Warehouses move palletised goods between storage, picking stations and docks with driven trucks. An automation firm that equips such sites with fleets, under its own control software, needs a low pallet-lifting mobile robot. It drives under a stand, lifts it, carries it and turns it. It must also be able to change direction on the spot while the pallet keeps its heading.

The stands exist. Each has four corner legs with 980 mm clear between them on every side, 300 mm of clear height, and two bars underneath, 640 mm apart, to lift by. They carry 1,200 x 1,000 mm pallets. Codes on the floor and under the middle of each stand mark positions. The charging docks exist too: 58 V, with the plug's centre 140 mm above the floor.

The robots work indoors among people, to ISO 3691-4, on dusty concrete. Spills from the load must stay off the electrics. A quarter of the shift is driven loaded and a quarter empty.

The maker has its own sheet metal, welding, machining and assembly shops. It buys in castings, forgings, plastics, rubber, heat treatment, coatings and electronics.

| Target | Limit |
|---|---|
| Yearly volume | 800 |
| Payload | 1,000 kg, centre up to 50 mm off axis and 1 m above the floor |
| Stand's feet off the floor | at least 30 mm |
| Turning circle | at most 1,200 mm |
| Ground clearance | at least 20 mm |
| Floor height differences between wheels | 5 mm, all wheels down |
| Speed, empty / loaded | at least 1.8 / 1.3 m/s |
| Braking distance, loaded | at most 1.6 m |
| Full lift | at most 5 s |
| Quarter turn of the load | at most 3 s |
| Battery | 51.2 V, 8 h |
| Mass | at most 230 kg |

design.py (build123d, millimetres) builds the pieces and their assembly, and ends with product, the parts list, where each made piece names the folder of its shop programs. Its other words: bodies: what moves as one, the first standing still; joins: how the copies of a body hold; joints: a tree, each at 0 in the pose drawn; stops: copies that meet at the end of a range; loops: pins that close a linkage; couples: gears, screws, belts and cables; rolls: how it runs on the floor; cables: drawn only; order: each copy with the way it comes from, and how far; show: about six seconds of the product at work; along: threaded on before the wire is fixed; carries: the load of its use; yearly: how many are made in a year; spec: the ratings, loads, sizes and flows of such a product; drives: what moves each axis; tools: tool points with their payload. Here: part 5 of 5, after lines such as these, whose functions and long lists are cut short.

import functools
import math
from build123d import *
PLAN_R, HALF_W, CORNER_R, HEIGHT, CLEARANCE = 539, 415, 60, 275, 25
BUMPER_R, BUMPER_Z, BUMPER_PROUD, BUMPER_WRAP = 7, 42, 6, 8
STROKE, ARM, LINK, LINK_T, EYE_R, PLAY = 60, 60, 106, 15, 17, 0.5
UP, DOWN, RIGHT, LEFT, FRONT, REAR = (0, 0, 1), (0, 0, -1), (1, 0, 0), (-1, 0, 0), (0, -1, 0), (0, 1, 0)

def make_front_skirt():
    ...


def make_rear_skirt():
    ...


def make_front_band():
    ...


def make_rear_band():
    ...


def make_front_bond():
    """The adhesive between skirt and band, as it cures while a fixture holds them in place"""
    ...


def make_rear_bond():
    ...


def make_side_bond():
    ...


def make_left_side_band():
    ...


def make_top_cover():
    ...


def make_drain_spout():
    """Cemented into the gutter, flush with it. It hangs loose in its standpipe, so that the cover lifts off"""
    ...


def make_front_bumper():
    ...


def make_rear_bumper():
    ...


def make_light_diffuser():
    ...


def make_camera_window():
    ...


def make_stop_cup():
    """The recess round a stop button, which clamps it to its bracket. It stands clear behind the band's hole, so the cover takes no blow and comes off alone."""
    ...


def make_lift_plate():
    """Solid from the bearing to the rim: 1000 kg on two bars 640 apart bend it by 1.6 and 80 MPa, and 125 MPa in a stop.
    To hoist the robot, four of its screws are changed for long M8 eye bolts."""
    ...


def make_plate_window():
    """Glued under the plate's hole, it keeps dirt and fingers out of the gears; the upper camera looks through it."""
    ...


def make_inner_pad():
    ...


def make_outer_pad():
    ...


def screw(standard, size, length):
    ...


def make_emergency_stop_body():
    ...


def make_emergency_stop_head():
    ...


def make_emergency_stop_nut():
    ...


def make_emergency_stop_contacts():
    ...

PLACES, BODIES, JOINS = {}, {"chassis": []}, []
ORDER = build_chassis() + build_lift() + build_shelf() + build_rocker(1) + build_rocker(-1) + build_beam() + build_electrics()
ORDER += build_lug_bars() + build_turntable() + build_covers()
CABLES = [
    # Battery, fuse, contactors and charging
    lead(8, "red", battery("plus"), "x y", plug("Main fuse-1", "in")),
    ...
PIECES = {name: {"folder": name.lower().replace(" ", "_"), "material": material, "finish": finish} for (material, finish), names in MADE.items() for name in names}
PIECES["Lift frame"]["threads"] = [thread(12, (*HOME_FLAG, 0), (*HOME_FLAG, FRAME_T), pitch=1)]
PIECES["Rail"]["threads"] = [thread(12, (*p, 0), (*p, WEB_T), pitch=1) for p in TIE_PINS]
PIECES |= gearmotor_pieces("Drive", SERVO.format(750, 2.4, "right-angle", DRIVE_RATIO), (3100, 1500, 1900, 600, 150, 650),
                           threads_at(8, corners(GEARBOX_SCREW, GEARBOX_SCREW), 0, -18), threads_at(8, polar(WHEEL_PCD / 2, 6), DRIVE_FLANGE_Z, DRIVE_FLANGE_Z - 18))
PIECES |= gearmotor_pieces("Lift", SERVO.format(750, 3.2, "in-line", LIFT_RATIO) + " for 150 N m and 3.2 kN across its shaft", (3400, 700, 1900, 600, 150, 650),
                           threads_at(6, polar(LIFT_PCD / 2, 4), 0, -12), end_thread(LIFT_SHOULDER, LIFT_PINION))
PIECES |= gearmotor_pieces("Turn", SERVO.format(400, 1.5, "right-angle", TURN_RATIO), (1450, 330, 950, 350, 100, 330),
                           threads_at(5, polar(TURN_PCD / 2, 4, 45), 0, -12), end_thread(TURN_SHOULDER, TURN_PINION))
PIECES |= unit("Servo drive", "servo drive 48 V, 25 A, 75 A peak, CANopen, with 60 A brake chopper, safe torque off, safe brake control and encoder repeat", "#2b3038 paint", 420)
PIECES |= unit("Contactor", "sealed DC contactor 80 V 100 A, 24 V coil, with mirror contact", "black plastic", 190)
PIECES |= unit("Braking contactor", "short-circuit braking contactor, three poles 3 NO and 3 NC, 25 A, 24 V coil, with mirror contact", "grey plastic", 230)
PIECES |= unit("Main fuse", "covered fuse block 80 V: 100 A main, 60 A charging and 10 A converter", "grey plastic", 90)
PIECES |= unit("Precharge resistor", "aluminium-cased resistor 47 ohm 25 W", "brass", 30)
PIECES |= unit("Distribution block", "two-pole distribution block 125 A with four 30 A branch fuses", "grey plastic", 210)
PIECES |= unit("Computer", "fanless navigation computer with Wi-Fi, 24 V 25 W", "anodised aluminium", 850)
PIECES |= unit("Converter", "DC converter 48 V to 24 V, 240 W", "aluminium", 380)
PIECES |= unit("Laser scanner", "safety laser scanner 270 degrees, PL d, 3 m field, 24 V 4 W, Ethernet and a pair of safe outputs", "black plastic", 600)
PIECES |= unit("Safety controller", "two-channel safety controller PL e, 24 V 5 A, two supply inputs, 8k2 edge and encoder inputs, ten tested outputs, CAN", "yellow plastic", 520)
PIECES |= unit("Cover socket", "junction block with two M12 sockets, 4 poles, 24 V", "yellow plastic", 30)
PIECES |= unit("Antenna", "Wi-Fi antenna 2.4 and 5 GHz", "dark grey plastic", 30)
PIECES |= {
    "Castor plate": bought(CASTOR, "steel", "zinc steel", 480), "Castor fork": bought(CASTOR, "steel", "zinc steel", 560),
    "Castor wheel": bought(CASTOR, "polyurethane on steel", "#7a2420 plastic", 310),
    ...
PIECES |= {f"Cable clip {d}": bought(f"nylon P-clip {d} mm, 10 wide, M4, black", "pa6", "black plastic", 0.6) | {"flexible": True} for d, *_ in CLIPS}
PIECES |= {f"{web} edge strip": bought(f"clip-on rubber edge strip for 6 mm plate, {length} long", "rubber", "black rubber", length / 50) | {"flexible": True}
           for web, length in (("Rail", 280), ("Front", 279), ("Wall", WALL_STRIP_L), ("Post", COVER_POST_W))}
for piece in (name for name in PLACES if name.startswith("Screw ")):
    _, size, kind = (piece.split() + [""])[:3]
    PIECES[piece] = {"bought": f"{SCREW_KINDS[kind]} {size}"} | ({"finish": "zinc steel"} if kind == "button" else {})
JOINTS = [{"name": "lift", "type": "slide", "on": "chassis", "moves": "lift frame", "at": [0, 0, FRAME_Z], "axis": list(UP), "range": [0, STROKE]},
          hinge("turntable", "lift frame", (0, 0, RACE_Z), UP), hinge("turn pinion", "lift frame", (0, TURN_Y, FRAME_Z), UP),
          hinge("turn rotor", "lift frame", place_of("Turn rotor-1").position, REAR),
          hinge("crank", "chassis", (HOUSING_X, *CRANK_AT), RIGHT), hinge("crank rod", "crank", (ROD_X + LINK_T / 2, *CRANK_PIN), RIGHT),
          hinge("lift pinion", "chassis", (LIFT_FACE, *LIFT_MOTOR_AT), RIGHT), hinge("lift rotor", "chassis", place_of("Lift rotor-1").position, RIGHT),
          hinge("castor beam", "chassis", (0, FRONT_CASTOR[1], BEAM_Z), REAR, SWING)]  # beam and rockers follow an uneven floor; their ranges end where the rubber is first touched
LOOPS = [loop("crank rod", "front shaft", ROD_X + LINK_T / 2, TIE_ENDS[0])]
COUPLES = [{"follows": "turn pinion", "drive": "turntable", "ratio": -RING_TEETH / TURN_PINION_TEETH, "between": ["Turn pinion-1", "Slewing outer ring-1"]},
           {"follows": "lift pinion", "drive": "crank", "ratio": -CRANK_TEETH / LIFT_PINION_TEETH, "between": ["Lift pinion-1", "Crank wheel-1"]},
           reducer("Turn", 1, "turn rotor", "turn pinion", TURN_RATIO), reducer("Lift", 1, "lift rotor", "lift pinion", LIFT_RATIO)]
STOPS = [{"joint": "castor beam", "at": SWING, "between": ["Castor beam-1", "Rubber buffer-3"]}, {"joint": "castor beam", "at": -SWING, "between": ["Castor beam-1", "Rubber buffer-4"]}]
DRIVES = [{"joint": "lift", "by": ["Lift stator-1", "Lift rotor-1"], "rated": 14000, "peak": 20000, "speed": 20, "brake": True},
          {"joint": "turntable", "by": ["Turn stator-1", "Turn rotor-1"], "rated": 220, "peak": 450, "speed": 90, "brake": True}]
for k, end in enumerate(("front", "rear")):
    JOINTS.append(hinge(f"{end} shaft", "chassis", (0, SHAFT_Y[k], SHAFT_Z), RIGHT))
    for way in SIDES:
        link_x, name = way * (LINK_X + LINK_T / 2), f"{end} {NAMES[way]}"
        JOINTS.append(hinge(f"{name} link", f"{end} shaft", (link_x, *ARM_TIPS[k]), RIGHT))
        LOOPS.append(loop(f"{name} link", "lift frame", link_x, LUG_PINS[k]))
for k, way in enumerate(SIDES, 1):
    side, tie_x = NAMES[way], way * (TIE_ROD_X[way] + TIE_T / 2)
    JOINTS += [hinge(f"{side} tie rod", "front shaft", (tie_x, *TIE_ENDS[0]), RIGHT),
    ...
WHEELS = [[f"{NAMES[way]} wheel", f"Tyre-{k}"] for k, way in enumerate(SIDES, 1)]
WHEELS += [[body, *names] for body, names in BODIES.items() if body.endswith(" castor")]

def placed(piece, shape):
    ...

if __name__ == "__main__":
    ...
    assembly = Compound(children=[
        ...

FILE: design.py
        *placed("Left side band", make_left_side_band()),  # Left side band
        *placed("Side bond", make_side_bond()),  # Side bond
        *placed("Front band", make_front_band()),  # Front band
        *placed("Front skirt", make_front_skirt()),  # Front skirt
        *placed("Front bond", make_front_bond()),  # Front bond
        *placed("Front bumper", make_front_bumper()),  # Front bumper
        *placed("Light diffuser", make_light_diffuser()),  # Light diffuser
        *placed("Camera window", make_camera_window()),  # Camera window
        *placed("Stop cup", make_stop_cup()),  # Stop cup
        *placed("Stop button body", make_emergency_stop_body()),  # Stop button body
        *placed("Stop button head", make_emergency_stop_head()),  # Stop button head
        *placed("Stop button nut", make_emergency_stop_nut()),  # Stop button nut
        *placed("Stop button contacts", make_emergency_stop_contacts()),  # Stop button contacts
        *placed("Rear band", make_rear_band()),  # Rear band
        *placed("Rear skirt", make_rear_skirt()),  # Rear skirt
        *placed("Rear bond", make_rear_bond()),  # Rear bond
        *placed("Rear bumper", make_rear_bumper()),  # Rear bumper
        *placed("Top cover", make_top_cover()),  # Top cover
        *placed("Drain spout", make_drain_spout()),  # Drain spout
        *placed("Lift plate", make_lift_plate()),  # Lift plate
        *placed("Plate window", make_plate_window()),  # Plate window
        *placed("Inner pad", make_inner_pad()),  # Inner pad
        *placed("Outer pad", make_outer_pad()),  # Outer pad
        *placed("Screw M6x10 button", screw("ISO7380", 6, 10)),  # Screw M6x10 button
        *placed("Screw M4x8 button", screw("ISO7380", 4, 8)),  # Screw M4x8 button
        *placed("Screw M5x8 button", screw("ISO7380", 5, 8)),  # Screw M5x8 button
        *placed("Screw M6x16", screw("ISO4762", 6, 16)),  # Screw M6x16
        *placed("Screw M6x16 button", screw("ISO7380", 6, 16)),  # Screw M6x16 button
        *placed("Screw M8x20 button", screw("ISO7380", 8, 20)),  # Screw M8x20 button
        *placed("Screw M8x20", screw("ISO4762", 8, 20)),  # Screw M8x20
        *placed("Screw M6x12 button", screw("ISO7380", 6, 12)),  # Screw M6x12 button
        *placed("Screw M5x12 button", screw("ISO7380", 5, 12)),  # Screw M5x12 button
        *placed("Screw M6x20", screw("ISO4762", 6, 20)),  # Screw M6x20
        *placed("Screw M5x20", screw("ISO4762", 5, 20)),  # Screw M5x20
        *placed("Screw M8x16 button", screw("ISO7380", 8, 16)),  # Screw M8x16 button
        *placed("Screw M4x12 button", screw("ISO7380", 4, 12)),  # Screw M4x12 button
        *placed("Screw M8x10", screw("ISO4762", 8, 10)),  # Screw M8x10
        *placed("Screw M8x35", screw("ISO4762", 8, 35)),  # Screw M8x35
        *placed("Screw M5x10 button", screw("ISO7380", 5, 10)),  # Screw M5x10 button
        *placed("Screw M8x25", screw("ISO4762", 8, 25)),  # Screw M8x25
        *placed("Screw M8x30", screw("ISO4762", 8, 30)),  # Screw M8x30
        *placed("Screw M3x10 button", screw("ISO7380", 3, 10)),  # Screw M3x10 button
        *placed("Screw M3x6 button", screw("ISO7380", 3, 6)),  # Screw M3x6 button
        *placed("Screw M3x8 button", screw("ISO7380", 3, 8)),  # Screw M3x8 button
        *placed("Screw M3x8 black", screw("ISO7380", 3, 8)),  # Screw M3x8 black
        *placed("Screw M8x25 countersunk", screw("ISO10642", 8, 25)),  # Screw M8x25 countersunk
    ])

product = {
    "name": "MP1000R pallet-lifting warehouse robot",
    "yearly": 800,
    "pieces": PIECES,
    "bodies": BODIES,
    "joins": JOINS,
    "joints": JOINTS,
    "loops": LOOPS,
    "couples": COUPLES,
    "stops": STOPS,
    "drives": DRIVES,
    "rolls": {"along": list(FRONT), "wheels": WHEELS},
    "tools": [{"on": "Lift plate-1", "at": [0, 0, HEIGHT], "payload_kg": 1000}],
    "carries": [{"on": ["Lift plate-1"], "newtons": 9810}],
    # 51.2 V, 60 A and 150 A peak: battery, 100 A fuse, Contactor-1 and -2 in line (precharge across the second), distribution block; 16 mm2 cables and 12 x 3 copper bars.
    # From there a 30 A fuse and 2 x 2.5 mm2 to each drive. Push button-1 switches the battery on and off at its BMS.
    # Charging, 58 V 40 A: socket, Contactor-3, 60 A fuse, 10 mm2. The dock closes that contactor with its own 24 V on the pilot pins, so a flat robot charges too.
    # 24 V 10 A: the converter, on a 10 A fuse ahead of the contactors. It supplies the computer (2 A), the control board (2 A: lights, switches, the drives' logic)
    # and the safety controller (5 A: scanners, coils, brakes). 5 V 1 A and 3.3 V 0.3 A: on the control board.
    # Motors, 20 A and 60 A peak (turntable 11 A and 33 A): right wheel Servo drive-1, turntable -2, left wheel -3, lift -4. The black cable has the phases, and the
    # turntable's its brake too; the green one is the encoder's. The violet chain brings each drive CAN and 24 V.
    # When the battery takes no charge, the chopper of Servo drive-1 puts the bus on the 1 ohm resistor: 58 A and 3.4 kW at 58 V. A loaded stop gives 1.4 kW and 1.4 kJ.
    # The yellow and orange cables end on the safety controller, which has two channels and tests its lines for cross faults: three stop buttons, both bumpers and three
    # scanners are its inputs. Its own outputs feed each contactor's coil, whose mirror contact it reads back; the brakes of both wheels and of the lift, 24 V 0.5 A each
    # on an orange lead; and the yellow chain: stop request and both channels of safe torque off, with the counts of wheels and lift coming back.
    # Neither the control board nor the computer can hold any of these on.
    # It watches the speed: 2.1 m/s with the lift down, 1.5 with it up. A scanner's field stops the robot on its motors in 1.4 m, at 1.6 m/s2 empty and 0.8 loaded, and
    # torque stays on. A button or a bumper brakes it the same way; at standstill, after 1.9 s at most, torque, brakes and contactors are all cut. So the spring brakes hold,
    # and only stop it when power fails. Push button-2 resets.
    # The scanners see all round but for a wedge close before the lights; a depth camera looks into it, the bumper backs it, and the robot starts at 0.3 m/s for 0.3 m.
    # Push button-3 lifts the wheels' brakes alone while it is held, to push the robot. The braking contactor shorts the lift motor's windings whenever its coil is dead.
    # The key lifts the lift's brake only while it is held and that contactor is read back shut, so 1000 kg sinks at about 3 mm/s.
    # With a dead battery, 24 V on the service socket feeds the controller's second supply input; button and key then work without drives, board or computer.
    # Proximity switches (lift down, lift up, turntable home) are inputs of the control board; the lights have an output. No fan.
    # The scanners' data, cameras, antennas and speaker are on the computer, which shares a second CAN bus with the board and the battery.
    # The plugs' hoods clamp their cables; the covers' leads are plugged in through the open sides. Fixed runs lie in braided sleeve, tied to rails, walls and
    # the decks' tongues; sleeve and ties are left undrawn
    "cables": CABLES,
    "order": ORDER,
    "show": [{"move": {"roll": 600}, "seconds": 1.3}, {"move": {"lift": STROKE}, "seconds": 1.1}, {"move": {"turntable": 90}, "seconds": 2.4},
             {"move": {"roll": 0}, "seconds": 1.5}, {"move": {"lift": 0}, "seconds": 1}],
    "spec": {"size": [2 * HALF_W, 2 * (PLAN_R + BUMPER_PROUD), HEIGHT], "grams": 190000, "volts": 51.2, "run_hours": 8},
}
